Subject: Sliding fibre patch panel, 1U

We fit out fibre distribution cabinets for network operators. The cabinets are full, and our installers can't reach into a bolted-in box from above or behind. We need a sliding patch panel, one rack unit high, on which everything is spliced, plugged and tidied from the front.

It takes 24 round FC or ST adapters (finished D hole 9.7 mm, 8.9 over the flat). Their plugs are about 10 mm across and are turned by hand. Up to four cables of 8 to 12 mm enter at the rear; two have a strength rod of up to 2.5 mm, sometimes metal, which needs earthing, as does the box. A 100 N pull on a cable must not reach the glass. There are 24 splices, in sleeves 2.4 to 3 mm thick and up to 60 long. No fibre may be bent below 30 mm radius.

The rack is 19-inch to IEC 60297, with 9.5 mm square holes for M6 cage nuts, the middle hole of each unit free, and 450 mm clear between posts. The box may reach 280 mm behind the posts and, with the cabinet door shut, 80 mm in front. One person mounts it, so keep it below 4.5 kg.

It should open without tools, by at least 150 mm, with one hand at either end. It must stand a 100 N tug at the end of its travel, 15 N of patch cords on its front, and 200 N sideways from someone who walks into it while open. Rooms are dry, 0 to 50 °C.

We plan 3,000 a year, at a works cost below 70 euros. The maker is an ordinary enclosure firm, with laser and punch cutting, presses, folding, machining, welding and painting, and the usual suppliers of castings, mouldings, extrusions, turned parts, plating and hardware.

---

**What the cabinet and the installer ask**

Sizes below are in mm. The hard cases are access with units above and below, and a drawer hit sideways when it is right out. A cable must pull on steel, never on fibre.

**Getting at the work**

1. **Everything rides on a drawer.** A fixed box with a lift-off top can't be opened under another unit. A tray that swings about one front corner also fails: at 404 x 220, its far corner sweeps a radius of √(404² + 220²) = 460, so it runs 56 past its own side and into the post. A straight drawer needs no side room.

2. **The stroke is 180.** The cable clamps sit 178 behind the drawer's face, and the face lies 18 behind the ears' front. Pulled out, the clamps' centres are 16 behind that front and their rear edges 23. The cover is notched to 24, so a nut driver reaches them from above where no unit is in the way.

3. **Ball slides, not plain runners.** Only 66 of the slide's members overlap when out. Pushed at one knob, 232.5 off centre, a plain runner with friction 0.2 resists with 2 x 0.2 x 232.5 / 66 = 1.4 times the push: it jams. Two bought 27 x 10 x 246 slides avoid this.

4. **Spacer blocks behind the slides.** The base's flanges and thread collars stand 2.4 inside the cover. Six glass-filled nylon blocks hold the slides 5.8 off its sides.

5. **Stops and knobs.** Two M3 screws hang from the cover in the path of the drawer's rear rim. At home, brackets on the drawer lie on the rack ears. A captive M4 screw in each bracket is sprung back 3.5, so its tip stays inside the bracket until five turns take it 3.2 into the ear. The ear's threaded collar, 6 across, sits in the post's free square hole.

**Twenty-four ports over two trays**

6. **One row at a pitch of 16.** This leaves 6 between plugs for fingers. Two rows 16 apart would put the lower axis 8.5 above the floor, straight in front of the splice trays.

7. **Trays stacked, not side by side.** Two 163 trays abreast leave 38 at each side of the drawer, too little for a fibre ring with its coils and the strength posts. Stacked, they are 7 high each under a 1.5 lid, whose plate ends 1 below the ports' axis; only the hinges at the rear stand higher. Each tray holds 12 sleeves, which sprung leaves press against teeth.

8. **Trays that open like a book.** Lid and upper tray share one hinge axis, which lies 2.5 in front of the ears when the drawer is out. They can stand upright in front of a flush unit above.

9. **Half rings of radius 37** guide the slack; draft brings them to 36.8 at the foot. A screw and a peg hold each.

**Keeping the pull off the glass**

10. **The cable is held by the drawer alone.** The shell is open at the back, and the rear edges of its top and floor are hemmed, since cables slide over them. A loop as long as the stroke hangs behind. Each cable passes a rubber grommet and is clamped between a nylon bed and saddle on two M3 studs. At 0.2 Nm a nut gives about 0.2 / (0.2 x 0.003) = 330 N. Spring washers keep some load on the nuts as nylon creeps.

11. **Two steel posts for the two rods.** Each rod is pinched between screws in a cross hole. The posts stand on bare steel, so a metal rod is bonded to the drawer. Drawer and shell each have an M4 earth stud.

**Sheet, weight and money**

12. **Steel of 1.2 for cover, base and shelf, 1 for the drawer, 2 for ears and brackets.** Cover and base weigh about 1.75 kg. At 2 thick they would weigh 2.9 kg and take the panel to about 5.2 kg.

13. **Punch and brake for the large sheets.** A die set for the cover at an assumed 30,000 euros would add 10 euros a panel in the first year, a seventh of the cost aim. Ears and brackets are small, and one shape serves both sides: 6,000 a year of each justify a progressive die.

**How each family is made**

- Cover, base, drawer, end walls, shelf: turret punch, press brake, powder coat. Bends stay reachable, and the shell's threads sit in drawn collars. Threads and earth pads are masked.
- Drawer: end walls and brackets spot-welded on, then coated as one.
- Guide blocks, beds, saddles (PA6-GF30), trays, lid, half rings (ABS) and hinge clips (acetal): injection moulded, with draft on all but the clips, and with windows where a tab would otherwise be an undercut.
- Posts: hexagon bar, cross-drilled, tapped, zinc-plated.
- Bought: slides, panel screws, grommets, studs, clinch nuts, screws, nuts, washers.

**Order of assembly**

1. Press studs and clinch nuts into the drawer's floor, and the earth studs into rear wall and cover.
2. Weld end walls and brackets to the drawer; mask and coat.
3. Press in the panel screws; screw the slides on from inside.
4. Fit grommets, clamps, half rings, lower tray with clips, upper tray, lid, posts and shelf.
5. Hang the blocks on the slides, lower the cover, and fit slide and stop screws.
6. Screw on base and ears; tighten the ears last, with the drawer home and the knobs done up.

**Check against the brief**

- Rack fit: met. Width behind the ears is 445.3 over screw heads, of 450 clear; the ears are 482.6 x 43.65.
- Depth: met, 248 of 280 behind the posts' front and 66 of 80 before it.
- Mass: met, 4.05 kg calculated, under 4.5.
- Ports: met, 24 with the D hole, punched 9.9 by 9.1 for 9.7 by 8.9 once coated.
- Cables of 8 to 12: met. The closed jaws leave 7, so the thinnest cable is still gripped. A 12 one lifts the nuts' tops to 20.9 above the floor, on studs that reach 29.
- Two rods of 2.5: met, in 3 mm holes. A third cable with a rod would have no post.
- 100 N cable pull: to be tested. Two nuts give 660 N; two faces at an assumed friction of 0.2 would hold 260 N.
- 24 splices: met, two trays of 12. Teeth 3.2 apart take a 3 thick sleeve, and leaves 2.1 from the next tooth still press a 2.4 one.
- Bend radius 30: met on the rings (36.8); the trays, whose long walls are 97 apart inside, have room for loops of it. Missed narrowly at the turns out of 60 long sleeves in the combs' innermost places: these lie 12 from the tray's middle, so a half turn to the far wall has 12 + 48.5 = 60.5 where it needs 60. With the combs 5 further in it would have 55.5, and the tray's end is too near to swing wider. The leaves press a 2.4 thick sleeve in the front comb 0.4 nearer the rear wall, which leaves 60.1. The combs leave the loops a lane of 6.9 along each long wall; as loops on the far wall take more than the 0.1 to spare, the combs must move outward by as much before release, and the turns be measured in a full tray, with 2.4 thick sleeves. The free runs behind the ports and from the plugs to the shelf are to be tested.
- Opening: met, 180 without tools, for 150 asked.
- Work from the front: missed under a second panel of this type, whose shelf must come off and whose middle plugs must be pulled before the lid opens. That cuts live lines, so before release the buyer must say whether these panels will hang one above another; if so, the drawer must run out over 60 further, clear of the cover and its stop screws, on slides with end stops of their own that cost more, weigh more and give more sideways. The model doesn't have this longer run yet: its drawer's stroke is 180.
- One hand at either end: the slides are chosen for it; the force is to be tested.
- 100 N tug: to be tested. Pulled at one knob, the nearer stop screw takes the whole 100 N. With a lever of 1 that is about 75 MPa in its core; the cover's sheet round the collar is still to be proved.
- 15 N of cords: to be tested. The shelf sees 12 MPa. The face's lower bend is worked harder, at an estimated 0.4 of yield under 20 N.
- 200 N sideways: to be tested. With the push on a bracket, 181 in front of the rack, the front ends of the ball cages share at least 200 x 247 / 64 = 772 N. The slides are sold for 25 kg a pair, about 245 N downward, so their maker must confirm that the races stay unmarked, or heavier slides must be fitted.
- 0 to 50 °C: the materials suit it, as even the ABS softens only above 70; clamp grip after warm storage is to be tested.
- Earthing: studs and bare seats are provided; the leads, the drawer's with slack for its stroke, aren't in the model yet; resistance is to be tested.
- Cost: not costed; it must be, against the 70 euros, before release. Punched sheet, standard slides and shared left and right shapes serve it.

Trade-offs I accept, and two faults I don't:

- A hand pressing about 50 N on the shelf's edge will locally yield the face's lower bend. This stays open: the face needs thicker sheet or ribs across that bend.
- Threads in collars are short: 0.8 of the diameter, 0.7 at the stop screws and 0.6 in the slides.
- Middle pigtails and slack between the rings cross the lid and must be lifted off before it opens.
- Under another unit, the clamp nuts need a ring spanner from the front.
- The hinge clicks are light, and the clips need gauging on first shots. Forcing the open lid back with about 10 N lifts the lower tray's rear and brings its floor to yield beside the screws; to cure that, the tray must also be held down near its hinges, which isn't drawn yet.

design.py (build123d, millimetres) builds the pieces and their assembly, and ends with product, the parts list, where each made piece names the folder of its shop programs. Its other words: bodies: what moves as one, the first standing still; joins: how the copies of a body hold; joints: a tree, each at 0 in the pose drawn; after: joints that move first; holds_by: the pair that keeps a setting, or hand, or load; flexible: thin and springy; stops: copies that meet at the end of a range; order: each copy with the way it comes from, and how far; show: about six seconds of the product at work; stands: false if it is held, hung or bolted down; mounted: what a wall, door or bench holds; bends: pressed aside as the other moves; limbs: a latch, tab or flap that bends as part of its piece; carries: the load of its use; yearly: how many are made in a year; spec: the ratings, loads, sizes and flows of such a product; tools: tool points with their payload. Part 1 of 2:

FILE: design.py
from math import asin, atan2, degrees, hypot, radians, tan

from build123d import *


SIDES = (-1, 1)

# Rack face: 19-inch, 1U (IEC 60297), for M6 cage nuts in square holes of 9.5; the middle one takes the ear's collar
RACK_W, RACK_H = 482.6, 43.65
RACK_PITCH = (465.1, 31.75)
RACK_SLOT = (11.5, 7)
MID = RACK_H / 2  # height of the knobs

# Sheet: thickness and inside bend radius
SHELL_T, SHELL_R = 1.2, 1.2  # cover, base, shelf
PAN_T, PAN_R = 1, 1  # drawer and its end walls
ANGLE_T, ANGLE_R = 2, 1.5  # ears, brackets
CORNER_R = 3
SHELL_COLLAR, STOP_COLLAR, EAR_COLLAR = 1.2, 0.8, 1.7  # heights of the tapped collars
M3_CLEAR, M4_CLEAR, M4_PITCH = 3.4, 4.5, 0.7
STUD_HOLE, CLINCH_D, SPRING_WASHER_T, TOOTHED_WASHER_T = 3, 4.2, 0.5, 0.8
JIG_D = 4  # hole for the die's pilot and the welding jig

# Shell: open at the back, so that the cables travel with the drawer
SHELL_W, SHELL_H = 438, 42
SHELL_FRONT, SHELL_REAR = 1, 250
NOTCH_W, NOTCH_Y = 409, 24
HEM_W, HEM_R, HEM_LEG = 400, 0.6, 6  # the rear edges, on which cables may slide
HEM_Y = SHELL_REAR - HEM_R - SHELL_T
BASE_W = SHELL_W - 2 * SHELL_T
BASE_NOTCH_W, BASE_NOTCH_Y = 382, 140  # clears the shelf and the screws under the drawer
BASE_FLANGE, BASE_SCREW_Y = 11.4, (150, 230)
EAR_LEG, EAR_LEAD = 54, 0.4
EAR_SCREW_Y, EAR_SCREW_DZ = (12, 44), 14
EAR_WINDOW = 9  # round the head of the front channel screw
SHELL_EARTH, DRAWER_EARTH = (238, 34.5), (0, 25)  # M4 studs on bare pads: y, z on the right side; x, z on the rear wall

# Slides: two-section ball slides 27 x 10, tapped M4. The channel is fixed, the runner moves
SLIDE_H, SLIDE_W, SLIDE_T, SLIDE_Y, SLIDE_Z = 27, 10, 1.2, 2, 15.5
CHANNEL_L, CHANNEL_LEG, CHANNEL_HOLES = 246, 7.2, (17, 65, 193)
RUNNER_L, RUNNER_H, RUNNER_LEG, RUNNER_Y, RUNNER_HOLES = 200, 18, 7.8, 30, (14, 110, 174)
BALL_D, BALL_Z, CAGE_L = 4, 6, 64
CHANNEL_SCREW_Y = [SLIDE_Y + y for y in CHANNEL_HOLES]
RUNNER_SCREW_Y = [RUNNER_Y + y for y in RUNNER_HOLES]

# Guides: blocks between shell and channel, one at each screw
GUIDE_L, GUIDE_W, GUIDE_WALL = 36, 12.3, 1.8
GUIDE_LOW, GUIDE_HIGH = 3.8, 15.4  # below and above the screw; as high as the slide needs

# Drawer: its y counts from the face, its z from the underside
DRAWER_W, DRAWER_D, DRAWER_H, DRAWER_Z = 404, 220, 34.5, 4
SIDE_RIM, END_RIM = 10, 15
FACE_FOOT, REAR_FOOT = 22, 12  # flanges under the floor
STROKE, RECESS = 180, 18
FACE_Y = RECESS - STROKE
STOP_X, STOP_Y = 149, FACE_Y + DRAWER_D - END_RIM - 3 / 2  # the M3 stop screws meet the rear rim
PORTS, PORT_PITCH, PORT_Z = 24, 16, 17.5
PORT_D, PORT_FLAT = 9.9, 9.1  # D hole for ST and large-D FC adapters, 3/8 inch thread: 9.7 and 8.9 once coated
ENTRY_X = (-165, -100, 100, 165)  # grommets and clamps
ENTRY_D, ENTRY_Z = 18, 15
GROMMET_LIP, GROMMET_BORE = 2, 15
SHELF_W, SHELF_OUT, SHELF_LIP, LIP_R = 378, 82, 8, 2
TIE_X, TIE_Y, TIE_SLOT = (-175, -115, -55, 55, 115, 175), 19 - SHELF_OUT, (10, 4)
SHELF_SCREWS = [(x, 9) for x in (-165, -55, 55, 165)]

# Latch brackets and knobs: captive panel screws M4, which a spring lifts clear of the ears
BRACKET_H, BRACKET_ARM, BRACKET_W = 34, 46, 21
TAB_H, TAB_END, BRACKET_JIG = 12, 36.5, 36
KNOB_X = RACK_PITCH[0] / 2
KNOB_D, KNOB_H, KNOB_CHAMFER, KNOB_DISH = 11, 6, 0.5, (6, 0.3)
KNOB_TRAVEL, KNOB_THREAD, KNOB_TIP = 3.5, 3.8, 0.3 - ANGLE_T
KNOB_HOLE, FERRULE_D, FERRULE_H = 6.4, 8.4, 4.6
NECK_D, KNOB_FLOAT = 2.8, 0.5  # the screw floats so far each way to find its thread

# Cable clamps, for jackets of 7 to 12 (thinner ones with the saddle turned over), and posts
CLAMP_Y, CLAMP_L, CLAMP_W, STUD_PITCH = 178, 30, 14, 21
BED_H, SADDLE_T, SADDLE_H, JAW_W, JAW_DEEP = 9, 4, 8, 14, 3.5
JAW_R = (JAW_W ** 2 / 4 + JAW_DEEP ** 2) / (2 * JAW_DEEP)
BED_POCKET, BED_CORE, BED_CORE_Y = (11, 10, 3.5), (5, 2.2, 7), 4.2
STUDS = [(x + s * STUD_PITCH / 2, CLAMP_Y) for x in ENTRY_X for s in SIDES]
POSTS = [(s * 180, 112) for s in SIDES]
POST_AF, POST_H, POST_HOLE_D, POST_HOLE_Z, POST_SINK, POST_SCREW_UP = 7, 19, 3, 7.5, 5.6, 3.5

# Half rings, trays and lid: the rings lie below the plugs' boots, the lid lies 1 below the ports' axis
DRAFT, PIN_DRAFT, SHUT_OFF, ROOT_R = 1, 0.6, 3, 0.8
RING_X, RING_Y, RING_R, RING_H, RING_WALL = 105, 101, 37, 13, 2
RING_TAB_R, RING_TAB_ANGLE = 49, 32
RING_SCREW_X = 15
PEG_X, PEG_D, PEG_L = 28, 2.6, 1.5  # in a hole like the studs'; keeps the ring from turning on its screw
RING_SCREWS = [(s * (RING_X + RING_SCREW_X), RING_Y) for s in SIDES]
RING_PEGS = [(s * (RING_X + PEG_X), RING_Y) for s in SIDES]
TRAY_Y, TRAY_L, TRAY_W, TRAY_H, WALL = 107.5, 163, 100, 7, 1.5
WING_X, WING_Y, WING_ROOT = 77, 45.5, (72.5, 29)
BULGE_X, BULGE_R = (41, 57), 30
MOUTH_Y, MOUTH_W = 37.25, 11  # tube entries at the corners
BRIDGE_X, BRIDGE_W, BRIDGE_RISE, TIE_W, TIE_RAMP = 70, 3.5, 1.3, 3.5, (3.2, 5.6, 0.4)  # to tie the tubes down
KEEPER_W, KEEPER_L, KEEPER_X = 10, 7, 28  # tabs over the fibre loops, clear of the outermost sleeves
KEEPER_ROOT, KEEPER_ROOM = 0.3, 1  # left at the wall, and round the tab in its window
TRAY_SCREW_X = 26
TRAY_SCREWS = [(s * TRAY_SCREW_X, TRAY_Y) for s in SIDES]

# Two combs a tray, for splice sleeves of 2.4 to 3 x 40 to 60: two leaves press each sleeve against the next tooth
SLEEVES, SLEEVE_PITCH, COMB_Y, TOOTH = 6, 5.2, 25, (8, 2, 4)
LEAF_L, LEAF_T, LEAF_H, LEAF_TOP, LEAF_GAP, BEAD_R = 15, 1, 4.3, 4.8, 2.1, 0.85

# Hinges: lid and upper tray turn about one axis, on square pins in two clips; each clicks when shut and when upright
HINGE_X, HINGE_Y, HINGE_PLAY = 52.5, 52, 0.25
PIN_AF, PIN_D, PIN_L = 3.5, 4, 3.6
LUG_T, LUG_R, KNUCKLE_W, KNUCKLE_RIB = 2.5, 2.5, 2.5, (10, 2)
LUG_L, GUSSET_ANGLE = HINGE_Y - WING_Y + WALL / 2, 45  # gussets under the trays' lugs
CLIP_W, CLIP_T, CLIP_TOP, CLIP_THROAT = 7, 1.6, 3, 2.4  # the lower tray's pins carry the clips
CLIP_PLAY, CLIP_NIP, CLIP_PRESS = 0.1, 0.2, 0.01  # a side: in the seat, between the pads, on the fixed pin (which spreads the pads)
CATCH_W, CATCH_T, CATCH_L, CATCH_GAP, CATCH_LIP = 14, 1.2, 13, 0.2, 3  # the lip for a finger
BARB_W, BARB, BARB_Z, BARB_LAND, BARB_RISE = 5, 1.2, 10.5, 0.4, 0.9  # ramped both ways; it holds the stack shut
CATCH_SEAT = (8, 2 * TRAY_H - BARB_Z + BARB_RISE - CATCH_GAP / 2)
CATCH_BEND = 7.5  # degrees, to let go with room to spare

UP = (Align.CENTER, Align.CENTER, Align.MIN)
DOWN = (Align.CENTER, Align.CENTER, Align.MAX)


def section(t, r, *corners):
    """Section of bent sheet, from the corners of its middle line."""
    with BuildSketch() as sketch:
        with BuildLine():
            FilletPolyline(*corners, radius=r + t / 2)
        trace(line_width=t)
    return sketch.sketch


def collar(thread, t, h):
    """Extruded collar, standing on the sheet; its tapped hole is cut afterwards."""
    with BuildPart() as boss:
        Cylinder((thread + t) / 2, h, align=UP)
    return boss.part


def tapered(w, d, h, angle=SHUT_OFF, corner_r=0):
    """Block on a base of w x d that narrows toward h."""
    with BuildPart() as block:
        with BuildSketch() as plan:
            Rectangle(w, d)
            if corner_r:
                fillet(plan.vertices(), corner_r)
        extrude(amount=h, taper=angle)
    return block.part


def core_pin(d, h):
    """Round pin of d at its base that widens toward h."""
    with BuildPart() as pin:
        Cone(d / 2, d / 2 + h * tan(radians(PIN_DRAFT)), h, align=UP)
    return pin.part


def hem():
    """Rear edge of a sheet that lies on z = 0, folded back over it."""
    with BuildPart() as fold:
        with BuildSketch(Plane.YZ):
            with BuildLine():
                turn = CenterArc((HEM_Y, SHELL_T + HEM_R), HEM_R + SHELL_T / 2, -90, 180)
                Line(turn @ 1, turn @ 1 - (HEM_LEG, 0))
            trace(line_width=SHELL_T)
        extrude(amount=HEM_W / 2, both=True)
    return fold.part


def make_cover():
    x, z = (SHELL_W - SHELL_T) / 2, SHELL_H - SHELL_T / 2
    with BuildPart() as cover:
        with BuildSketch(Plane.XZ.offset(-SHELL_FRONT)):
            add(section(SHELL_T, SHELL_R, (-x, 0), (-x, z), (x, z), (x, 0)))
        extrude(amount=SHELL_FRONT - HEM_Y)
        with Locations(Location((0, 0, SHELL_H), (0, 180, 0))):
            add(hem())
        Box(NOTCH_W, 2 * NOTCH_Y, SHELL_H, align=UP, mode=Mode.SUBTRACT)
        with Locations(*[Location((s * STOP_X, STOP_Y, SHELL_H - SHELL_T), (180, 0, 0)) for s in SIDES]):
            add(collar(3, SHELL_T, STOP_COLLAR))
            Hole(3 / 2)
        with Locations(*[Location((s * BASE_W / 2, y, MID + EAR_SCREW_DZ), (0, -90 * s, 0)) for s in SIDES for y in EAR_SCREW_Y]):
            add(collar(3, SHELL_T, SHELL_COLLAR))
            Hole(3 / 2)
        with BuildSketch(Plane.YZ):
            with Locations(*[(y, MID - EAR_SCREW_DZ) for y in EAR_SCREW_Y + BASE_SCREW_Y]):
                Circle(M3_CLEAR / 2)
            with Locations(*[(y, SLIDE_Z) for y in CHANNEL_SCREW_Y]):
                Circle(M4_CLEAR / 2)
        extrude(amount=SHELL_W, both=True, mode=Mode.SUBTRACT)
        with BuildSketch(Plane.YZ), Locations(SHELL_EARTH):
            Circle(4 / 2)
        extrude(amount=SHELL_W, mode=Mode.SUBTRACT)
    return cover.part


def make_base():
    x, z = (BASE_W - SHELL_T) / 2, SHELL_T / 2
    with BuildPart() as base:
        with BuildSketch(Plane.XZ.offset(-SHELL_FRONT)):
            add(section(SHELL_T, SHELL_R, (-x, BASE_FLANGE), (-x, z), (x, z), (x, BASE_FLANGE)))
        extrude(amount=SHELL_FRONT - HEM_Y)
        add(hem())
        Box(NOTCH_W, 2 * NOTCH_Y, SHELL_H, mode=Mode.SUBTRACT)
        Box(BASE_NOTCH_W, 2 * BASE_NOTCH_Y, SHELL_H, mode=Mode.SUBTRACT)
        with Locations(*[Location((s * (BASE_W / 2 - SHELL_T), y, MID - EAR_SCREW_DZ), (0, -90 * s, 0))
                         for s in SIDES for y in EAR_SCREW_Y + BASE_SCREW_Y]):
            add(collar(3, SHELL_T, SHELL_COLLAR))
            Hole(3 / 2)
    return base.part


def make_ear():
    """Origin: where the cover's side meets the rack face, at half height."""
    reach, half = (RACK_W - SHELL_W) / 2, ANGLE_T / 2
    with BuildPart() as ear:
        with BuildSketch():
            add(section(ANGLE_T, ANGLE_R, (half, EAR_LEG), (half, half), (reach, half)))
        extrude(amount=RACK_H / 2, both=True)
        fillet(ear.edges().filter_by(Axis.Y).group_by(Axis.X)[-1] + ear.edges().filter_by(Axis.X).group_by(Axis.Y)[-1], CORNER_R)
        with BuildSketch(Plane.XZ):
            with Locations((KNOB_X - SHELL_W / 2, 0)), GridLocations(0, RACK_PITCH[1], 1, 2):
                SlotOverall(*RACK_SLOT)
        extrude(amount=-ANGLE_T, mode=Mode.SUBTRACT)
        with Locations(Location((KNOB_X - SHELL_W / 2, ANGLE_T, 0), (-90, 0, 0))):
            add(collar(4, ANGLE_T, EAR_COLLAR))
        with Locations(Location((KNOB_X - SHELL_W / 2, 0, 0), (90, 0, 0))):
            CounterSinkHole(4 / 2, 4 / 2 + EAR_LEAD, counter_sink_angle=90)  # M4; the collar's drawn mouth leads the knob in
        with BuildSketch(Plane.YZ):
            with Locations(*[(y, s * EAR_SCREW_DZ) for y in EAR_SCREW_Y for s in SIDES]):
                Circle(M3_CLEAR / 2)
            with Locations((CHANNEL_SCREW_Y[0], 0)):
                SlotCenterToCenter(2 * (MID - SLIDE_Z), EAR_WINDOW, rotation=90)
        extrude(amount=ANGLE_T, mode=Mode.SUBTRACT)
    return ear.part


def make_guide():
    """Lies on its back, the screw at the origin; its lip hangs on the channel."""
    high, thick, boss = GUIDE_LOW + GUIDE_HIGH, (BASE_W - DRAWER_W) / 2 - SLIDE_W, M4_CLEAR + 2 * GUIDE_WALL
    with BuildPart() as guide:
        with Locations((GUIDE_HIGH - high / 2, 0)):
            add(tapered(high, GUIDE_L, GUIDE_W, DRAFT / 2))
        with Locations((SLIDE_H / 2 - high / 2, 0, thick)):
            add(tapered(high, 2 * GUIDE_L, GUIDE_W, -DRAFT / 2), mode=Mode.SUBTRACT)
        # cored from the back
        deep, wide, top = thick - GUIDE_WALL, (GUIDE_L - boss) / 2 - GUIDE_WALL, GUIDE_HIGH - GUIDE_WALL
        with Locations((GUIDE_HIGH - high / 2, 0)), GridLocations(0, boss + wide, 1, 2):
            add(tapered(high - 2 * GUIDE_WALL, wide, deep, DRAFT, ROOT_R), mode=Mode.SUBTRACT)
        with Locations(((top + boss / 2) / 2, 0)):
            add(tapered(top - boss / 2, M4_CLEAR, deep, DRAFT, ROOT_R), mode=Mode.SUBTRACT)
        with Locations(Location((0, 0, thick), (180, 0, 0))):
            add(core_pin(M4_CLEAR, thick), mode=Mode.SUBTRACT)
    return guide.part


def make_drawer():
    half, bend = PAN_T / 2, PAN_T + PAN_R
    x, z, tip = DRAWER_W / 2 - half, DRAWER_H - half, DRAWER_W / 2 - SIDE_RIM
    with BuildPart() as drawer:
        with BuildSketch(Plane.XZ.offset(-bend)):
            add(section(PAN_T, PAN_R, (-tip, z), (-x, z), (-x, half), (x, half), (x, z), (tip, z)))
        extrude(amount=2 * bend - DRAWER_D)
        for shank, places in ((STUD_HOLE, STUDS + RING_PEGS), (M4_CLEAR, POSTS), (CLINCH_D, SHELF_SCREWS + RING_SCREWS + TRAY_SCREWS)):
            with Locations(*places):
                Cylinder(shank / 2, PAN_T, align=UP, mode=Mode.SUBTRACT)
        with BuildSketch(Plane.YZ), Locations(*[(y, SLIDE_Z - DRAWER_Z) for y in RUNNER_SCREW_Y]):
            Circle(M4_CLEAR / 2)
        extrude(amount=DRAWER_W, both=True, mode=Mode.SUBTRACT)
    return drawer.part


def end_wall(foot):
    """Channel that wraps an end of the drawer, over its rims and under its floor."""
    half = PAN_T / 2
    with BuildPart() as wall:
        with BuildSketch(Plane.YZ):
            add(section(PAN_T, PAN_R, (END_RIM, DRAWER_H + half), (half, DRAWER_H + half), (half, -half), (foot, -half)))
        extrude(amount=DRAWER_W / 2, both=True)
    return wall.part


def make_rear_wall():
    """Its rim meets the stop screws."""
    with BuildPart() as wall:
        add(end_wall(REAR_FOOT))
        with BuildSketch(Plane.XZ):
            with Locations(*[(x, ENTRY_Z) for x in ENTRY_X]):
                Circle(ENTRY_D / 2)
            with Locations(DRAWER_EARTH):
                Circle(4 / 2)
        extrude(amount=-PAN_T, mode=Mode.SUBTRACT)
    return wall.part


def make_adapter_face():
    with BuildPart() as face:
        add(end_wall(FACE_FOOT))
        with BuildSketch(Plane.XZ):
            with Locations((0, PORT_Z)), GridLocations(PORT_PITCH, 0, PORTS, 1):
                Circle(PORT_D / 2)
                with Locations((PORT_D - PORT_FLAT, 0)):
                    Rectangle(PORT_D, PORT_D, mode=Mode.INTERSECT)
        extrude(amount=-PAN_T, mode=Mode.SUBTRACT)
        with Locations(*SHELF_SCREWS):
            Cylinder(M3_CLEAR / 2, PAN_T, align=DOWN, mode=Mode.SUBTRACT)
    return face.part


def make_bracket():
    """Origin: where the drawer's side meets the bracket's front, at half height."""
    half = ANGLE_T / 2
    with BuildPart() as bracket:
        with BuildSketch():
            add(section(ANGLE_T, ANGLE_R, (half, BRACKET_ARM), (half, half), (BRACKET_W, half)))
        extrude(amount=BRACKET_H / 2, both=True)
        with Locations((BRACKET_W, 0, 0)):
            Box(TAB_END - BRACKET_W, ANGLE_T, TAB_H, align=(Align.MIN, Align.MIN, Align.CENTER))
        fillet(bracket.edges().filter_by(Axis.Y).filter_by_position(Axis.X, BRACKET_W - 1, TAB_END + 1)
               + bracket.edges().filter_by(Axis.X).group_by(Axis.Y)[-1], CORNER_R)
        with Locations(Location((KNOB_X - DRAWER_W / 2, 0, 0), (90, 0, 0))):
            Hole(KNOB_HOLE / 2)
        with Locations(Location((0, BRACKET_JIG, 0), (0, 90, 0))):
            Hole(JIG_D / 2)
    return bracket.part


def make_shelf():
    """Origin: the middle of its top, under the face."""
    half = SHELL_T / 2
    with BuildPart() as shelf:
        with BuildSketch(Plane.YZ):
            add(section(SHELL_T, SHELL_R, (FACE_FOOT, -half), (half - SHELF_OUT, -half), (half - SHELF_OUT, SHELF_LIP - SHELL_T)))
        extrude(amount=SHELF_W / 2, both=True)
        fillet(shelf.edges().filter_by(Axis.Y).group_by(Axis.Z)[-1], LIP_R)
        with BuildSketch():
            with Locations(*[(x, TIE_Y) for x in TIE_X]):
                SlotOverall(*TIE_SLOT)
            with Locations(*SHELF_SCREWS):
                Circle(M3_CLEAR / 2)
        extrude(amount=-SHELL_T, mode=Mode.SUBTRACT)
    return shelf.part


def make_bed():
    with BuildPart() as bed:
        add(tapered(CLAMP_L, CLAMP_W, BED_H, DRAFT, ROOT_R))
        with Locations(Location((0, 0, BED_H - JAW_DEEP + JAW_R), (90, 0, 0))):
            Hole(JAW_R)
        with BuildPart(mode=Mode.SUBTRACT) as pocket:
            add(tapered(*BED_POCKET, DRAFT))
            fillet(pocket.edges().filter_by(lambda edge: edge.center().Z > 0.1), ROOT_R)
        with GridLocations(STUD_PITCH, 0, 2, 1):
            add(core_pin(M3_CLEAR, BED_H), mode=Mode.SUBTRACT)
        with GridLocations(STUD_PITCH, 2 * BED_CORE_Y, 2, 2):
            add(tapered(*BED_CORE, DRAFT, ROOT_R), mode=Mode.SUBTRACT)
    return bed.part


def make_saddle():
    with BuildPart() as saddle:
        with BuildSketch(Plane.XZ):
            with BuildLine():
                crown = ThreePointArc((-JAW_W / 2, SADDLE_T), (0, SADDLE_H), (JAW_W / 2, SADDLE_T))
                Line(crown @ 0, crown @ 1)
            make_face()
            Rectangle(CLAMP_L, SADDLE_T, align=(Align.CENTER, Align.MIN))
            with Locations((0, JAW_DEEP - JAW_R)):
                Circle(JAW_R, mode=Mode.SUBTRACT)
        extrude(amount=CLAMP_W / 2, both=True)
        add(tapered(CLAMP_L, CLAMP_W, 2 * SADDLE_H, DRAFT, ROOT_R), mode=Mode.INTERSECT)
        with GridLocations(STUD_PITCH, 0, 2, 1):
            Hole(M3_CLEAR / 2)
    return saddle.part


def make_post():
    """Hexagon, tapped M4 right through. It is aimed, then held by a screw from below, whose tip is the anvil in the cross hole."""
    with BuildPart() as post:
        with BuildSketch():
            RegularPolygon(POST_AF / 2, 6, major_radius=False)
        extrude(amount=POST_H)
        with Locations(Location((0, 0, POST_H)), Location((0, 0, 0), (180, 0, 0))):
            CounterSinkHole(4 / 2, POST_SINK / 2, counter_sink_angle=90)
        with Locations(Location((0, 0, POST_HOLE_Z), (90, 0, 0))):
            Hole(POST_HOLE_D / 2)
    return post.part


def ring_cup(inset):
    """The half ring's D, narrowing down from its top; inset by the wall, it is the hollow."""
    with BuildPart() as cup:
        with BuildSketch(Plane.XY.offset(RING_H)) as plan:
            Circle(RING_R - inset)
            split(bisect_by=Plane.YZ.offset(inset))
            if inset:
                fillet(plan.vertices().group_by(Axis.X)[0], 2 * ROOT_R)
        extrude(amount=inset - RING_H, taper=DRAFT)
        fillet(cup.edges().group_by(Axis.Z)[0], ROOT_R)
    return cup.part

def make_half_ring():
    """Origin: under the middle of its straight side."""
    with BuildPart() as ring:
        with BuildSketch(Plane.XY.offset(RING_H)) as tabs:
            with PolarLocations(0, 3, -90, 180 - RING_TAB_ANGLE, endpoint=True):
                Circle(RING_TAB_R, arc_size=RING_TAB_ANGLE, align=None)
            Circle(RING_R - RING_WALL, mode=Mode.SUBTRACT)
            fillet(tabs.vertices().filter_by(lambda v: v.X > 1 and hypot(v.X, v.Y) > RING_R), CORNER_R)
        extrude(amount=-RING_WALL)
        add(ring_cup(0))
        add(ring_cup(RING_WALL), mode=Mode.SUBTRACT)
        with Locations((RING_SCREW_X, 0)):
            Hole(M3_CLEAR / 2)
        with Locations((PEG_X, 0, -PEG_L)):
            add(core_pin(PEG_D, PEG_L))
    return ring.part

def tray_plan():
    """Outline of tray and lid: round ends, four corner wings, long sides that bulge."""
    with BuildSketch() as plan:
        with BuildLine():
            Polyline((0, TRAY_W / 2), (BULGE_X[0], TRAY_W / 2), (BULGE_X[1], WING_Y), (WING_X, WING_Y), (WING_X, WING_ROOT[1]), WING_ROOT)
            mirror(about=Plane.XZ)
            ThreePointArc(WING_ROOT, (TRAY_L / 2, 0), (WING_ROOT[0], -WING_ROOT[1]))
            mirror(about=Plane.YZ)
        make_face()
        fillet(plan.vertices().filter_by(lambda v: round(abs(v.X)) in BULGE_X), BULGE_R)
    return plan.sketch


def tray_room():
    """The hollow of a tray, with the four mouths for the tubes."""
    with BuildPart() as room:
        with BuildSketch(Plane.XY.offset(TRAY_H)):
            add(tray_plan())
            offset(amount=-WALL, kind=Kind.INTERSECTION)
        extrude(amount=WALL - TRAY_H, taper=DRAFT)
        fillet(room.edges().group_by(Axis.Z)[0], ROOT_R)
        with Locations((0, 0, TRAY_H)), GridLocations(2 * WING_X, 2 * MOUTH_Y, 2, 2):
            add(tapered(6 * WALL, MOUTH_W, WALL - TRAY_H))
    return room.part


KEEPERS = ([Location((x, s * (TRAY_W / 2 - WALL), 0), (0, 0, 90 - 90 * s)) for x in (-KEEPER_X, KEEPER_X) for s in SIDES]
           + [Location((s * (TRAY_L / 2 - WALL - KEEPER_ROOT), 0, 0), (0, 0, -90 * s)) for s in SIDES])
BRIDGES = GridLocations(2 * BRIDGE_X, 2 * MOUTH_Y, 2, 2).locations


def tray_windows():
    """Openings under the keepers, and the seat of the lid's catch."""
    deep = KEEPER_L + KEEPER_ROOM
    window = Pos(0, -KEEPER_ROOT - deep / 2) * tapered(KEEPER_W + 2 * KEEPER_ROOM, deep, TRAY_H - WALL)
    return [place * window for place in KEEPERS] + [Pos(0, -TRAY_W / 2) * tapered(CATCH_SEAT[0], 4 * WALL, CATCH_SEAT[1])]


def comb_windows():
    """Openings in the floor, in which the combs' leaves spring."""
    length = LEAF_L + 1.5 * KEEPER_ROOM
    window = tapered(length, (SLEEVES + 0.5) * SLEEVE_PITCH, LEAF_TOP)
    return [place * window for place in GridLocations(TOOTH[0] + length, 2 * COMB_Y, 2, 2)]


def tie_slot():
    """Way for a tie under a bridge, with a ramp at each end."""
    foot, mouth, land = TIE_RAMP
    with BuildPart() as slot:
        with BuildSketch(Plane.YZ):
            Polygon((-foot, 0), (foot, 0), (foot, land), (mouth, WALL), (-mouth, WALL), (-foot, land), align=None)
        extrude(amount=TIE_W / 2, both=True)
    return slot.part


def leaves():
    """The two leaves of one tooth; the beads on their tips keep the sleeve down."""
    root, tip = (TOOTH[0] / 2, (TOOTH[1] - LEAF_T) / 2), (TOOTH[0] / 2 + LEAF_L, SLEEVE_PITCH - LEAF_GAP - (TOOTH[1] + LEAF_T) / 2)
    with BuildPart() as pair:
        with BuildSketch(Plane.XY.offset(LEAF_TOP)):
            with BuildLine():
                Polyline(*[(x, y - LEAF_T / 2) for x, y in ((0, root[1] - 0.1), root, tip)], *[(x, y + LEAF_T / 2) for x, y in (tip, root, (0, root[1] - 0.1))])
                mirror(about=Plane.YZ)
            make_face()
        extrude(amount=LEAF_H, dir=(0, 0, -1), taper=DRAFT / 2)
        with Locations((0, tip[1] - 0.1, LEAF_TOP)), GridLocations(2 * (tip[0] - 1.5 * BEAD_R), 0, 2, 1):
            Sphere(BEAD_R)
    return pair.part


def hinge_pin():
    """Square with rounded corners, along +x."""
    with BuildPart() as pin:
        with BuildSketch(Plane.YZ):
            Circle(PIN_D / 2)
            Rectangle(PIN_AF, PIN_AF, mode=Mode.INTERSECT)
        extrude(amount=PIN_L)
    return pin.part


def lug_gusset():
    """Hangs under a lug and ties it to the whole height of the wall; its slope clears the lug of the tray below."""
    with BuildPart() as gusset:
        add(tapered(LUG_T, 2 * LUG_L, LUG_R - TRAY_H, DRAFT / 2))
        split(bisect_by=Plane.XZ.rotated((-GUSSET_ANGLE, 0, 0)))
    return gusset.part


def make_tray():
    with BuildPart() as tray:
        with BuildSketch(Plane.XY.offset(TRAY_H)):
            add(tray_plan())
        extrude(amount=-TRAY_H, taper=DRAFT)
        # hinge pins, which point inward from their lugs
        for s in SIDES:
            with Locations((s * (HINGE_X + CLIP_W / 2 + HINGE_PLAY), HINGE_Y, TRAY_H)):
                add(hinge_pin(), rotation=(0, 0, 90 + 90 * s))
                with Locations((s * LUG_T / 2, 0)):
                    Cylinder(LUG_R, LUG_T, rotation=(0, 90, 0))
                    Box(LUG_T, LUG_L, LUG_R, align=(Align.CENTER, Align.MAX, Align.MAX))
                with Locations((s * LUG_T / 2, 0, -LUG_R)):
                    add(lug_gusset())
        add(tray_room(), mode=Mode.SUBTRACT)
        with Locations(*KEEPERS), Locations((0, (KEEPER_ROOM - KEEPER_L) / 2)):
            add(tapered(KEEPER_W, KEEPER_L + KEEPER_ROOM, TRAY_H, DRAFT))
        with GridLocations(0, 2 * COMB_Y, 1, 2), GridLocations(0, SLEEVE_PITCH, 1, SLEEVES + 1), Locations((0, 0, WALL)):
            add(tapered(TOOTH[0] + 1, *TOOTH[1:], DRAFT / 2))
        add(tray_windows() + comb_windows(), mode=Mode.SUBTRACT)
        with Locations((0, -SLEEVE_PITCH / 2)), GridLocations(0, 2 * COMB_Y, 1, 2), GridLocations(0, SLEEVE_PITCH, 1, SLEEVES):
            add(leaves())
        with GridLocations(2 * TRAY_SCREW_X, 0, 2, 1):
            Hole(M3_CLEAR / 2)
        with Locations(*BRIDGES):
            add(tie_slot(), mode=Mode.SUBTRACT)
            with Locations((0, 0, BRIDGE_RISE)):
                Box(TIE_W + 2 * WALL, BRIDGE_W, WALL, align=UP)
    return tray.part


def make_hinge_clip():
    """A fork, lying flat: its foot is pressed on a pin at the origin, its jaws spring over two pins one tray higher.

    The pin that enters from below turns freely; the one from above clicks between two pads.
    """
    with BuildPart() as clip:
        with BuildSketch() as fork:
            with Locations((0, -PIN_AF / 2 - CLIP_T)):
                Rectangle(PIN_AF + 2 * CLIP_T, PIN_AF / 2 + CLIP_T + TRAY_H + CLIP_TOP, align=(Align.CENTER, Align.MIN))
            fillet(fork.vertices(), ROOT_R)
            Rectangle(PIN_AF - 2 * CLIP_PRESS, PIN_AF - 2 * CLIP_PRESS, mode=Mode.SUBTRACT)
            Rectangle(CLIP_THROAT, TRAY_H + CLIP_TOP, align=(Align.CENTER, Align.MIN), mode=Mode.SUBTRACT)
            chamfer(fork.vertices().group_by(Axis.Y)[-1].filter_by(lambda v: abs(v.X) < PIN_AF / 2), 0.5)
            with Locations((0, TRAY_H)):
                Circle(PIN_D / 2 + CLIP_PLAY, mode=Mode.SUBTRACT)
        extrude(amount=CLIP_W / 2, both=True)
        with Locations((0, TRAY_H, HINGE_PLAY)), GridLocations(PIN_AF - 2 * CLIP_NIP + CLIP_T, 0, 2, 1):
            Box(CLIP_T, PIN_D, CLIP_W / 2 - HINGE_PLAY, align=UP)
    return clip.part


def barb_window():
    """Opening in the lid over the catch's barb: drafted along the catch, sloped to shut off on its other sides."""
    with BuildPart() as window:
        for height in (0, BARB_Z + WALL):
            lean, slope = height * tan(radians(DRAFT / 2)), height * tan(radians(SHUT_OFF))
            with BuildSketch(Plane.XY.offset(height - BARB_Z)), Locations((0, -TRAY_W / 2 - CATCH_GAP - lean)):
                Rectangle(BARB_W + CATCH_GAP + 2 * slope, BARB + CATCH_GAP + lean + slope, align=(Align.CENTER, Align.MIN))
        loft()
    return window.part


def make_lid():
    """Origin: the middle of its underside."""
    y = -TRAY_W / 2 - CATCH_GAP
    with BuildPart() as lid:
        with BuildSketch():
            add(tray_plan())
            with Locations((0, y)):
                RectangleRounded(CATCH_W + 2 * WALL, 2 * (CATCH_T + CATCH_LIP), WALL)
        extrude(amount=WALL)
        # hinge pins, which point outward from their knuckles
        for s in SIDES:
            x = s * (HINGE_X - CLIP_W / 2 - HINGE_PLAY)
            with BuildSketch(Plane.YZ.offset(x)), Locations((HINGE_Y, 0)):
                Circle(LUG_R)
                Polygon((0, 0), (0, LUG_R), (-LUG_R, LUG_R), (-KNUCKLE_RIB[0], KNUCKLE_RIB[1]), (-KNUCKLE_RIB[0], 0), align=None)
            extrude(amount=KNUCKLE_W, dir=(-s, 0, 0))
            with Locations((x, HINGE_Y)):
                add(hinge_pin(), rotation=(0, 0, 90 - 90 * s))
        # catch
        with Locations((0, y - CATCH_T / 2)):
            add(tapered(CATCH_W, CATCH_T, -CATCH_L, DRAFT / 2))
        add(barb_window(), mode=Mode.SUBTRACT)  # lets the mould reach the barb
        with BuildSketch(Plane.YZ), Locations((y, -BARB_Z)):
            Polygon((-CATCH_T / 2, BARB_RISE * (1 + CATCH_T / 2 / BARB)), (-CATCH_T / 2, BARB_Z - CATCH_L), (BARB, -BARB_LAND), (BARB, 0), align=None)
        extrude(amount=BARB_W / 2, both=True)
    return lid.part


# Bought parts
def ball_rows(play=0):
    with BuildSketch() as rows:
        with Locations((0, BALL_Z)), GridLocations((SLIDE_H + RUNNER_H) / 2 - SLIDE_T, 0, 2, 1):
            Circle(BALL_D / 2 + play)
    return rows.sketch


def slide_member(high, leg, length, holes):
    """A channel on its back, from y = 0 rearward, with tapped collars inside."""
    x, half = (high - SLIDE_T) / 2, SLIDE_T / 2
    with BuildPart() as member:
        with BuildSketch(Plane.XZ):
            add(section(SLIDE_T, half, (-x, leg), (-x, half), (x, half), (x, leg)))
        extrude(amount=-length)
        with Locations(*[(0, y, SLIDE_T) for y in holes]):
            add(collar(4, SLIDE_T, SLIDE_T))
            Hole(4 / 2)
    return member.part


def make_channel():
    """Like the runner, it has the drawer's side at z = 0."""
    with BuildPart() as channel:
        with Locations(Location((0, 0, SLIDE_W), (0, 180, 0))):
            add(slide_member(SLIDE_H, CHANNEL_LEG, CHANNEL_L, CHANNEL_HOLES))
        with BuildSketch(Plane.XZ):
            add(ball_rows())
        extrude(amount=-CAGE_L)
    return channel.part


def make_runner():
    with BuildPart() as runner:
        add(slide_member(RUNNER_H, RUNNER_LEG, RUNNER_L, RUNNER_HOLES))
        with BuildSketch(Plane.XZ):
            add(ball_rows(0.03))
        extrude(amount=-RUNNER_L, mode=Mode.SUBTRACT)
    return runner.part


def make_ferrule():
    """The panel screw's fixed part; the bracket's front is at z = 0."""
    with BuildPart() as ferrule:
        Cylinder(FERRULE_D / 2, FERRULE_H, align=UP)
        Cylinder(KNOB_HOLE / 2, -KNOB_TIP, align=DOWN)
        Hole(NECK_D / 2 + KNOB_FLOAT)
        with Locations((0, 0, KNOB_TIP)):
            Cylinder(4 / 2 + KNOB_FLOAT, KNOB_THREAD, align=UP, mode=Mode.SUBTRACT)
    return ferrule.part


def make_knob():
    """The panel screw's moving part; screwed in, its cap seats on the ferrule."""
    seat = FERRULE_H + KNOB_TRAVEL
    with BuildPart() as knob:
        with Locations((0, 0, KNOB_TRAVEL + KNOB_CHAMFER)):
            Cylinder(KNOB_D / 2, KNOB_H - KNOB_CHAMFER, align=UP)
        with Locations((0, 0, seat)):
            Cylinder(FERRULE_D / 2 + KNOB_FLOAT, seat, align=DOWN, mode=Mode.SUBTRACT)
            Cylinder(NECK_D / 2, seat, align=DOWN)
        with Locations((0, 0, KNOB_TIP)):
            Cylinder(4 / 2, KNOB_THREAD, align=UP)
        rims = knob.edges().filter_by(GeomType.CIRCLE).group_by(Axis.Z)
        chamfer(rims[0] + rims[-1], KNOB_CHAMFER)
        with Locations((0, 0, KNOB_TRAVEL + KNOB_H)):
            Cylinder(KNOB_DISH[0] / 2, KNOB_DISH[1], align=DOWN, mode=Mode.SUBTRACT)
    return knob.part


def make_grommet():
    """Blind, with a cross-cut membrane; the sheet lies on z = 0."""
    with BuildPart() as grommet:
        with Locations((0, 0, PAN_T / 2)):
            Cylinder(ENTRY_D / 2 + GROMMET_LIP, PAN_T + 2 * GROMMET_LIP)
            fillet(grommet.edges().filter_by(GeomType.CIRCLE), 1)
            Cylinder(ENTRY_D, PAN_T, mode=Mode.SUBTRACT)
            Cylinder(ENTRY_D / 2, PAN_T)
            Hole(GROMMET_BORE / 2)
            Cylinder(ENTRY_D / 2, 0.8)
            with PolarLocations(0, 2, 45, 180):
                Box(12, 0.4, PAN_T, mode=Mode.SUBTRACT)
    return grommet.part


def make_pan_screw(d, length, head_d, head_h):
    with BuildPart() as screw:
        Cylinder(head_d / 2, head_h, align=UP)
        fillet(screw.edges().sort_by(Axis.Z)[-1], head_h * 0.6)
        Cylinder(d / 2, length, align=DOWN)
        with Locations((0, 0, head_h)), PolarLocations(0, 2, 0, 180):
            Box(d, d / 4, head_h * 0.6, align=DOWN, mode=Mode.SUBTRACT)
    return screw.part


def make_button_screw(d, length):
    head_h = 0.55 * d
    with BuildPart() as screw:
        Cylinder(0.95 * d, head_h, align=UP)
        fillet(screw.edges().sort_by(Axis.Z)[-1], 0.85 * head_h)
        Cylinder(d / 2, length, align=DOWN)
        with BuildSketch(Plane.XY.offset(head_h)):
            RegularPolygon(d / 3, 6, major_radius=False)
        extrude(amount=-d / 3, mode=Mode.SUBTRACT)
    return screw.part


def make_stud(d, length):
    with BuildPart() as stud:
        Cylinder(d / 2, length, align=UP)
    return stud.part


def make_clinch_nut():
    with BuildPart() as nut:
        Cylinder(6.3 / 2, 1.5, align=UP)
        Cylinder(CLINCH_D / 2, 0.9, align=DOWN)
        Hole(3 / 2)
    return nut.part


def make_washer(bore, d, t):
    with BuildPart() as washer:
        Cylinder(d / 2, t, align=UP)
        Hole(bore / 2)
    return washer.part


def make_nut(d, af, h):
    with BuildPart() as nut:
        with BuildSketch():
            RegularPolygon(af / 2, 6, major_radius=False)
            Circle(d / 2, mode=Mode.SUBTRACT)
        extrude(amount=h)
    return nut.part


FLOOR_Z = DRAWER_Z + PAN_T
LID_Y, LID_Z = FACE_Y + TRAY_Y, FLOOR_Z + 2 * TRAY_H
LID_REST = (NOTCH_Y - LID_Y - HINGE_Y, SHELL_H - LID_Z)  # the open lid lies back on the cover's edge
LID_OPEN = 180 - degrees(atan2(LID_REST[1], LID_REST[0]) + asin(WALL / hypot(*LID_REST)))
BRACKET_Y = -STROKE - ANGLE_T
EARTHS = [(Location((DRAWER_EARTH[0], FACE_Y + DRAWER_D, DRAWER_Z + DRAWER_EARTH[1]), (-90, 0, 0)), PAN_T),
          (Location((BASE_W / 2, *SHELL_EARTH), (0, -90, 0)), SHELL_T)]


def on_floor(x, y, z=0, turn=(0, 0, 0)):
    return Location((x, FACE_Y + y, FLOOR_Z + z), turn)


def on_side(s, x, y, z):
    """Place on the left (-1) or right (1) side, with z pointing outward."""
    return Location((s * x, y, z), (0, 90 * s, 0))


if __name__ == "__main__":
    ear, guide, channel, runner = make_ear(), make_guide(), make_channel(), make_runner()
    bracket, ferrule, knob, grommet = make_bracket(), make_ferrule(), make_knob(), make_grommet()
    bed, saddle, post, half_ring, tray, clip = make_bed(), make_saddle(), make_post(), make_half_ring(), make_tray(), make_hinge_clip()
    m3x6, m4x6, m4x8, m4x10 = make_button_screw(3, 6), make_button_screw(4, 6), make_button_screw(4, 8), make_button_screw(4, 10)
    pan_m3x6, pan_m4x16, clamp_stud, earth_stud = make_pan_screw(3, 6, 5.6, 2.4), make_pan_screw(4, 16, 8, 3.1), make_stud(3, 30), make_stud(4, 10)
    m3_nut, m4_nut, clinch_nut = make_nut(3, 5.5, 2.4), make_nut(4, 7, 3.2), make_clinch_nut()
    spring_washer, toothed_washer = make_washer(3.2, 7, SPRING_WASHER_T), make_washer(4.3, 8, TOOTHED_WASHER_T)
    wall_x, ear_x, side_x, flip = SHELL_W / 2, SHELL_W / 2 + ANGLE_T, DRAWER_W / 2, (180, 0, 0)
    assembly = Compound(children=[
        Location() * make_cover(),  # Cover-1
        Location() * make_base(),  # Base-1
        *[Location((s * wall_x, 0, MID), (0, 90 - 90 * s, 0)) * ear for s in SIDES],  # Ear
        *[on_side(s, ear_x, y, MID + k * EAR_SCREW_DZ) * m3x6 for s in SIDES for y in EAR_SCREW_Y for k in SIDES],  # Ear screw
        *[on_side(s, wall_x, y, MID - EAR_SCREW_DZ) * m3x6 for s in SIDES for y in BASE_SCREW_Y],  # Base screw
        *[Location((s * STOP_X, STOP_Y, SHELL_H)) * m3x6 for s in SIDES],  # Stop screw
        *[Location((s * BASE_W / 2, y, SLIDE_Z), (90 - 90 * s, -90 * s, 0)) * guide for s in SIDES for y in CHANNEL_SCREW_Y],  # Guide
        *[on_side(s, side_x, SLIDE_Y, SLIDE_Z) * channel for s in SIDES],  # Slide channel
        *[on_side(s, wall_x, y, SLIDE_Z) * m4x10 for s in SIDES for y in CHANNEL_SCREW_Y],  # Channel screw
        *[on_side(s, side_x, FACE_Y + RUNNER_Y, SLIDE_Z) * runner for s in SIDES],  # Slide runner
        *[on_side(-s, PAN_T - side_x, FACE_Y + y, SLIDE_Z) * m4x6 for s in SIDES for y in RUNNER_SCREW_Y],  # Runner screw
        on_floor(0, 0, -PAN_T) * make_drawer(),  # Drawer-1
        on_floor(0, 0, -PAN_T) * make_adapter_face(),  # Adapter face-1
        on_floor(0, DRAWER_D, -PAN_T, (0, 0, 180)) * make_rear_wall(),  # Rear wall-1
        *[Location((s * side_x, BRACKET_Y, MID), (0, 90 - 90 * s, 0)) * bracket for s in SIDES],  # Latch bracket
        *[Location((s * KNOB_X, BRACKET_Y, MID), (90, 0, 0)) * ferrule for s in SIDES],  # Ferrule
        *[Location((s * KNOB_X, BRACKET_Y, MID), (90, 0, 0)) * knob for s in SIDES],  # Captive thumb screw
        *[place * Pos(0, 0, -t) * earth_stud for place, t in EARTHS],  # Earth stud
        *[place * toothed_washer for place, _ in EARTHS],  # Earth washer
        *[place * Pos(0, 0, TOOTHED_WASHER_T) * m4_nut for place, _ in EARTHS],  # Earth nut
        *[on_floor(x, y) * clinch_nut for x, y in SHELF_SCREWS],  # Clinch nut
        *[on_floor(x, y, -PAN_T, flip) * clinch_nut for x, y in RING_SCREWS + TRAY_SCREWS],  # Clinch nut
        on_floor(0, 0, -2 * PAN_T) * make_shelf(),  # Cord shelf-1
        *[on_floor(x, y, -2 * PAN_T - SHELL_T, flip) * m3x6 for x, y in SHELF_SCREWS],  # Shelf screw
        *[on_floor(x, DRAWER_D, ENTRY_Z - PAN_T, (90, 0, 0)) * grommet for x in ENTRY_X],  # Grommet
        *[on_floor(x, y, -PAN_T) * clamp_stud for x, y in STUDS],  # Clamp stud
        *[on_floor(x, CLAMP_Y) * bed for x in ENTRY_X],  # Clamp bed
        *[on_floor(x, CLAMP_Y, BED_H) * saddle for x in ENTRY_X],  # Clamp saddle
        *[on_floor(x, y, BED_H + SADDLE_T) * spring_washer for x, y in STUDS],  # Clamp washer
        *[on_floor(x, y, BED_H + SADDLE_T + SPRING_WASHER_T) * m3_nut for x, y in STUDS],  # Clamp nut
        *[on_floor(x, y) * post for x, y in POSTS],  # Post
        *[on_floor(x, y, -PAN_T, flip) * toothed_washer for x, y in POSTS],  # Post washer
        *[on_floor(x, y, -PAN_T - TOOTHED_WASHER_T, flip) * m4x8 for x, y in POSTS],  # Post foot screw
        *[on_floor(x, y, POST_H + POST_SCREW_UP) * pan_m4x16 for x, y in POSTS],  # Post screw
        *[on_floor(s * RING_X, RING_Y, 0, (0, 0, 90 - 90 * s)) * half_ring for s in SIDES],  # Half ring
        *[on_floor(x, y, RING_WALL) * spring_washer for x, y in RING_SCREWS],  # Ring washer
        *[on_floor(x, y, RING_WALL + SPRING_WASHER_T) * pan_m3x6 for x, y in RING_SCREWS],  # Ring screw
        *[on_floor(0, TRAY_Y, z) * tray for z in (0, TRAY_H)],  # Splice tray
        *[on_floor(x, y, WALL) * spring_washer for x, y in TRAY_SCREWS],  # Tray washer

        *[on_floor(x, y, WALL + SPRING_WASHER_T) * pan_m3x6 for x, y in TRAY_SCREWS],  # Tray screw
        *[on_floor(s * HINGE_X, TRAY_Y + HINGE_Y, TRAY_H, (90, 90, 0)) * clip for s in SIDES],  # Hinge clip
        on_floor(0, TRAY_Y, 2 * TRAY_H) * make_lid(),  # Tray lid-1
    ])


def copies(name, count):
    return [f"{name}-{k + 1}" for k in range(count)]


def put(name, count, way, travel):
    return {"put": copies(name, count), "from": way, "travel": travel}


def from_sides(name, count, travel):
    """Two steps: the first half of these copies from the left, the others from the right."""
    names, half = copies(name, count), count // 2
    return [{"put": names[:half], "from": LEFT, "travel": travel}, {"put": names[half:], "from": RIGHT, "travel": travel}]


def m4_thread(start, end, male=False):
    return {"male": male, "d": 4, "pitch": M4_PITCH, "from": list(start), "to": list(end)}


def steel(folder):
    return {"folder": folder, "material": "steel DC01", "finish": "#262628 paint"}


def moulded(folder, material, colour="#202022"):
    return {"folder": folder, "material": material, "finish": f"{colour} plastic"}

ABOVE, BELOW, FRONT, REAR, LEFT, RIGHT = [0, 0, 1], [0, 0, -1], [0, -1, 0], [0, 1, 0], [-1, 0, 0], [1, 0, 0]
KNOBS = {"left knob": -1, "right knob": 1}
KNOB_TURN = 360 * KNOB_TRAVEL / M4_PITCH
CATCH_Y = -TRAY_W / 2 - CATCH_GAP - CATCH_T / 2
TRAY_HINGE = {"type": "hinge", "on": "drawer", "at": [0, LID_Y + HINGE_Y, LID_Z], "axis": [-1, 0, 0], "range": [0, LID_OPEN]}
SLIDE = {"bought": "two-section ball-bearing slide 27 x 10 x 246, travel 180, 25 kg a pair, tapped M4", "material": "steel DC01", "finish": "blackened steel"}
PANEL_SCREW = {"bought": "captive panel screw M4, press-in, knurled knob 11, spring-retracted 3.5, float 0.5", "material": "steel", "finish": "blackened steel"}
TOOTHED_WASHER = {"bought": "toothed lock washer DIN 6798 A 4.3", "material": "spring steel", "finish": "zinc steel", "grams": 0.15}

product = {
    "name": "1U sliding fibre patch panel, 24 FC/ST ports",
    "yearly": 3000,
    "pieces": {
        "Cover": steel("cover"),
        "Base": steel("base"),
        "Ear": {**steel("ear"), "threads": [m4_thread(*[(KNOB_X - SHELL_W / 2, y, 0) for y in (0, ANGLE_T + EAR_COLLAR)])]},
        "Drawer": steel("drawer"),
        "Adapter face": steel("adapter_face"),
        "Rear wall": steel("rear_wall"),
        "Latch bracket": steel("bracket"),
        "Cord shelf": steel("shelf"),
        "Post": {"folder": "post", "material": "free-cutting steel 11SMnPb30", "finish": "zinc steel"},
        "Guide": moulded("guide", "PA6-GF30", "#0a9cc4"),
        "Clamp bed": moulded("bed", "PA6-GF30"),
        "Clamp saddle": moulded("saddle", "PA6-GF30"),
        "Half ring": moulded("half_ring", "ABS V0"),
        "Splice tray": moulded("tray", "ABS V0"),
        "Tray lid": moulded("lid", "ABS V0"),
        "Hinge clip": {**moulded("hinge_clip", "acetal (POM)"), "flexible": True},
        "Slide channel": {**SLIDE, "grams": 98, "threads": [m4_thread((0, y, SLIDE_W), (0, y, SLIDE_W - 2 * SLIDE_T)) for y in CHANNEL_HOLES]},
        "Slide runner": {**SLIDE, "grams": 56, "threads": [m4_thread((0, y, 0), (0, y, 2 * SLIDE_T)) for y in RUNNER_HOLES]},
        "Ferrule": {**PANEL_SCREW, "grams": 1.6},
        "Captive thumb screw": {**PANEL_SCREW, "grams": 2.5, "threads": [m4_thread((0, 0, KNOB_TIP), (0, 0, KNOB_TIP + KNOB_THREAD), male=True)]},
        "Grommet": {"bought": "blind grommet for an 18 hole in 1 mm sheet", "material": "rubber EPDM", "finish": "black rubber", "grams": 1.3},
        **{f"{name} screw": {"bought": "ISO7380 M3x6", "finish": "zinc steel"} for name in ("Ear", "Base", "Stop", "Shelf")},
        **{f"{name} screw": {"bought": "ISO7045 M3x6"} for name in ("Ring", "Tray")},
        "Runner screw": {"bought": "ISO7380 M4x6", "finish": "blackened steel"},
        "Post foot screw": {"bought": "ISO7380 M4x8", "finish": "zinc steel"},
        "Channel screw": {"bought": "ISO7380 M4x10", "finish": "zinc steel"},
        "Post screw": {"bought": "ISO7045 M4x16"},
        "Clamp stud": {"bought": "STUD M3x30"},
        "Earth stud": {"bought": "STUD M4x10"},
        "Clinch nut": {"bought": "CLINCH M3"},
        "Clamp nut": {"bought": "ISO4032 M3"},
        "Earth nut": {"bought": "ISO4032 M4"},
        **{f"{name} washer": {"bought": "DIN137 M3"} for name in ("Clamp", "Ring", "Tray")},
        **{f"{name} washer": TOOTHED_WASHER for name in ("Earth", "Post")},
    },
    "bodies": {
        "shell": ["Cover-1"],
        "drawer": [copy for name, count in {
            "Drawer": 1, "Adapter face": 1, "Rear wall": 1, "Slide runner": 2, "Runner screw": 6, "Latch bracket": 2, "Ferrule": 2,
            "Earth stud": 1, "Earth washer": 1, "Earth nut": 1, "Clinch nut": 8, "Cord shelf": 1, "Shelf screw": 4, "Grommet": 4,
            "Clamp stud": 8, "Clamp bed": 4, "Clamp saddle": 4, "Clamp washer": 8, "Clamp nut": 8,
            "Post": 2, "Post washer": 2, "Post foot screw": 2, "Post screw": 2, "Half ring": 2, "Ring washer": 2, "Ring screw": 2,
            "Splice tray": 1, "Tray washer": 2, "Tray screw": 2, "Hinge clip": 2}.items() for copy in copies(name, count)],
        "upper tray": ["Splice tray-2"],
        "lid": ["Tray lid-1"],
        "left knob": ["Captive thumb screw-1"],
        "right knob": ["Captive thumb screw-2"],
    },
    "joins": [
        *[[copy, "Drawer-1", "weld"] for copy in ["Adapter face-1", "Rear wall-1"] + copies("Latch bracket", 2)],  # spot welds
        *[[copy, "Drawer-1", "press"] for copy in copies("Clamp stud", 8) + copies("Clinch nut", 8)],
        ["Earth stud-1", "Rear wall-1", "press"],
        ["Earth stud-2", "Cover-1", "press"],
        *[[f"Ferrule-{k}", f"Latch bracket-{k}", "press"] for k in (1, 2)],
        *[[copy, "Rear wall-1", "snap"] for copy in copies("Grommet", 4)],
        *[[clip, "Splice tray-1", "press"] for clip in copies("Hinge clip", 2)],
        *[[leaf, clip, "snap"] for leaf in ("Splice tray-2", "Tray lid-1") for clip in copies("Hinge clip", 2)],
    ],
    "joints": [
        {"name": "drawer", "type": "slide", "on": "shell", "moves": "drawer", "at": [0, SLIDE_Y, SLIDE_Z], "axis": [0, 1, 0], "range": [0, STROKE]},
        # With the drawer pushed home, each knob is screwed into its ear by itself
        *[{"name": name, "type": "screw", "on": "drawer", "moves": name, "at": [s * KNOB_X, BRACKET_Y, MID], "axis": [0, 1, 0],
           "pitch": M4_PITCH, "range": [0, KNOB_TURN], "after": {"drawer": STROKE}, "holds_by": [f"Ferrule-{k}", f"Captive thumb screw-{k}"]}
          for k, (name, s) in enumerate(KNOBS.items(), 1)],
        # Lifting the lid by its lip, or pressing it down, cams the catch aside
        {"name": "lid", "moves": "lid", **TRAY_HINGE, "after": {"catch": CATCH_BEND}, "holds_by": ["Tray lid-1", "Splice tray-1"]},
        {"name": "upper tray", "moves": "upper tray", **TRAY_HINGE, "after": {"catch": CATCH_BEND, "lid": LID_OPEN},
         "holds_by": ["Hinge clip-2", "Splice tray-2"]},
    ],
    "limbs": [{"name": "catch", "of": "Tray lid-1", "box": [[-CATCH_W, CATCH_Y - 2, -CATCH_L - 1], [CATCH_W, CATCH_Y + 2, -0.1]],
               "at": [0, LID_Y + CATCH_Y, LID_Z], "axis": [-1, 0, 0], "range": [0, CATCH_BEND]}],
    "bends": [["Hinge clip-1", "Tray lid-1"], ["Hinge clip-2", "Splice tray-2"]],
    "stops": [
        {"joint": "drawer", "at": 0, "between": ["Rear wall-1", "Stop screw-1"]},
        {"joint": "drawer", "at": STROKE, "between": ["Latch bracket-1", "Ear-1"]},
        *[{"joint": name, "at": at, "between": [f"Captive thumb screw-{k}", f"Ferrule-{k}"]} for k, name in enumerate(KNOBS, 1) for at in (0, KNOB_TURN)],
        {"joint": "lid", "at": 0, "between": ["Tray lid-1", "Splice tray-2"]},
        {"joint": "lid", "at": LID_OPEN, "between": ["Tray lid-1", "Cover-1"]},
        {"joint": "upper tray", "at": 0, "between": ["Splice tray-2", "Splice tray-1"]},
        {"joint": "upper tray", "at": LID_OPEN, "between": ["Splice tray-2", "Tray lid-1"]},
    ],
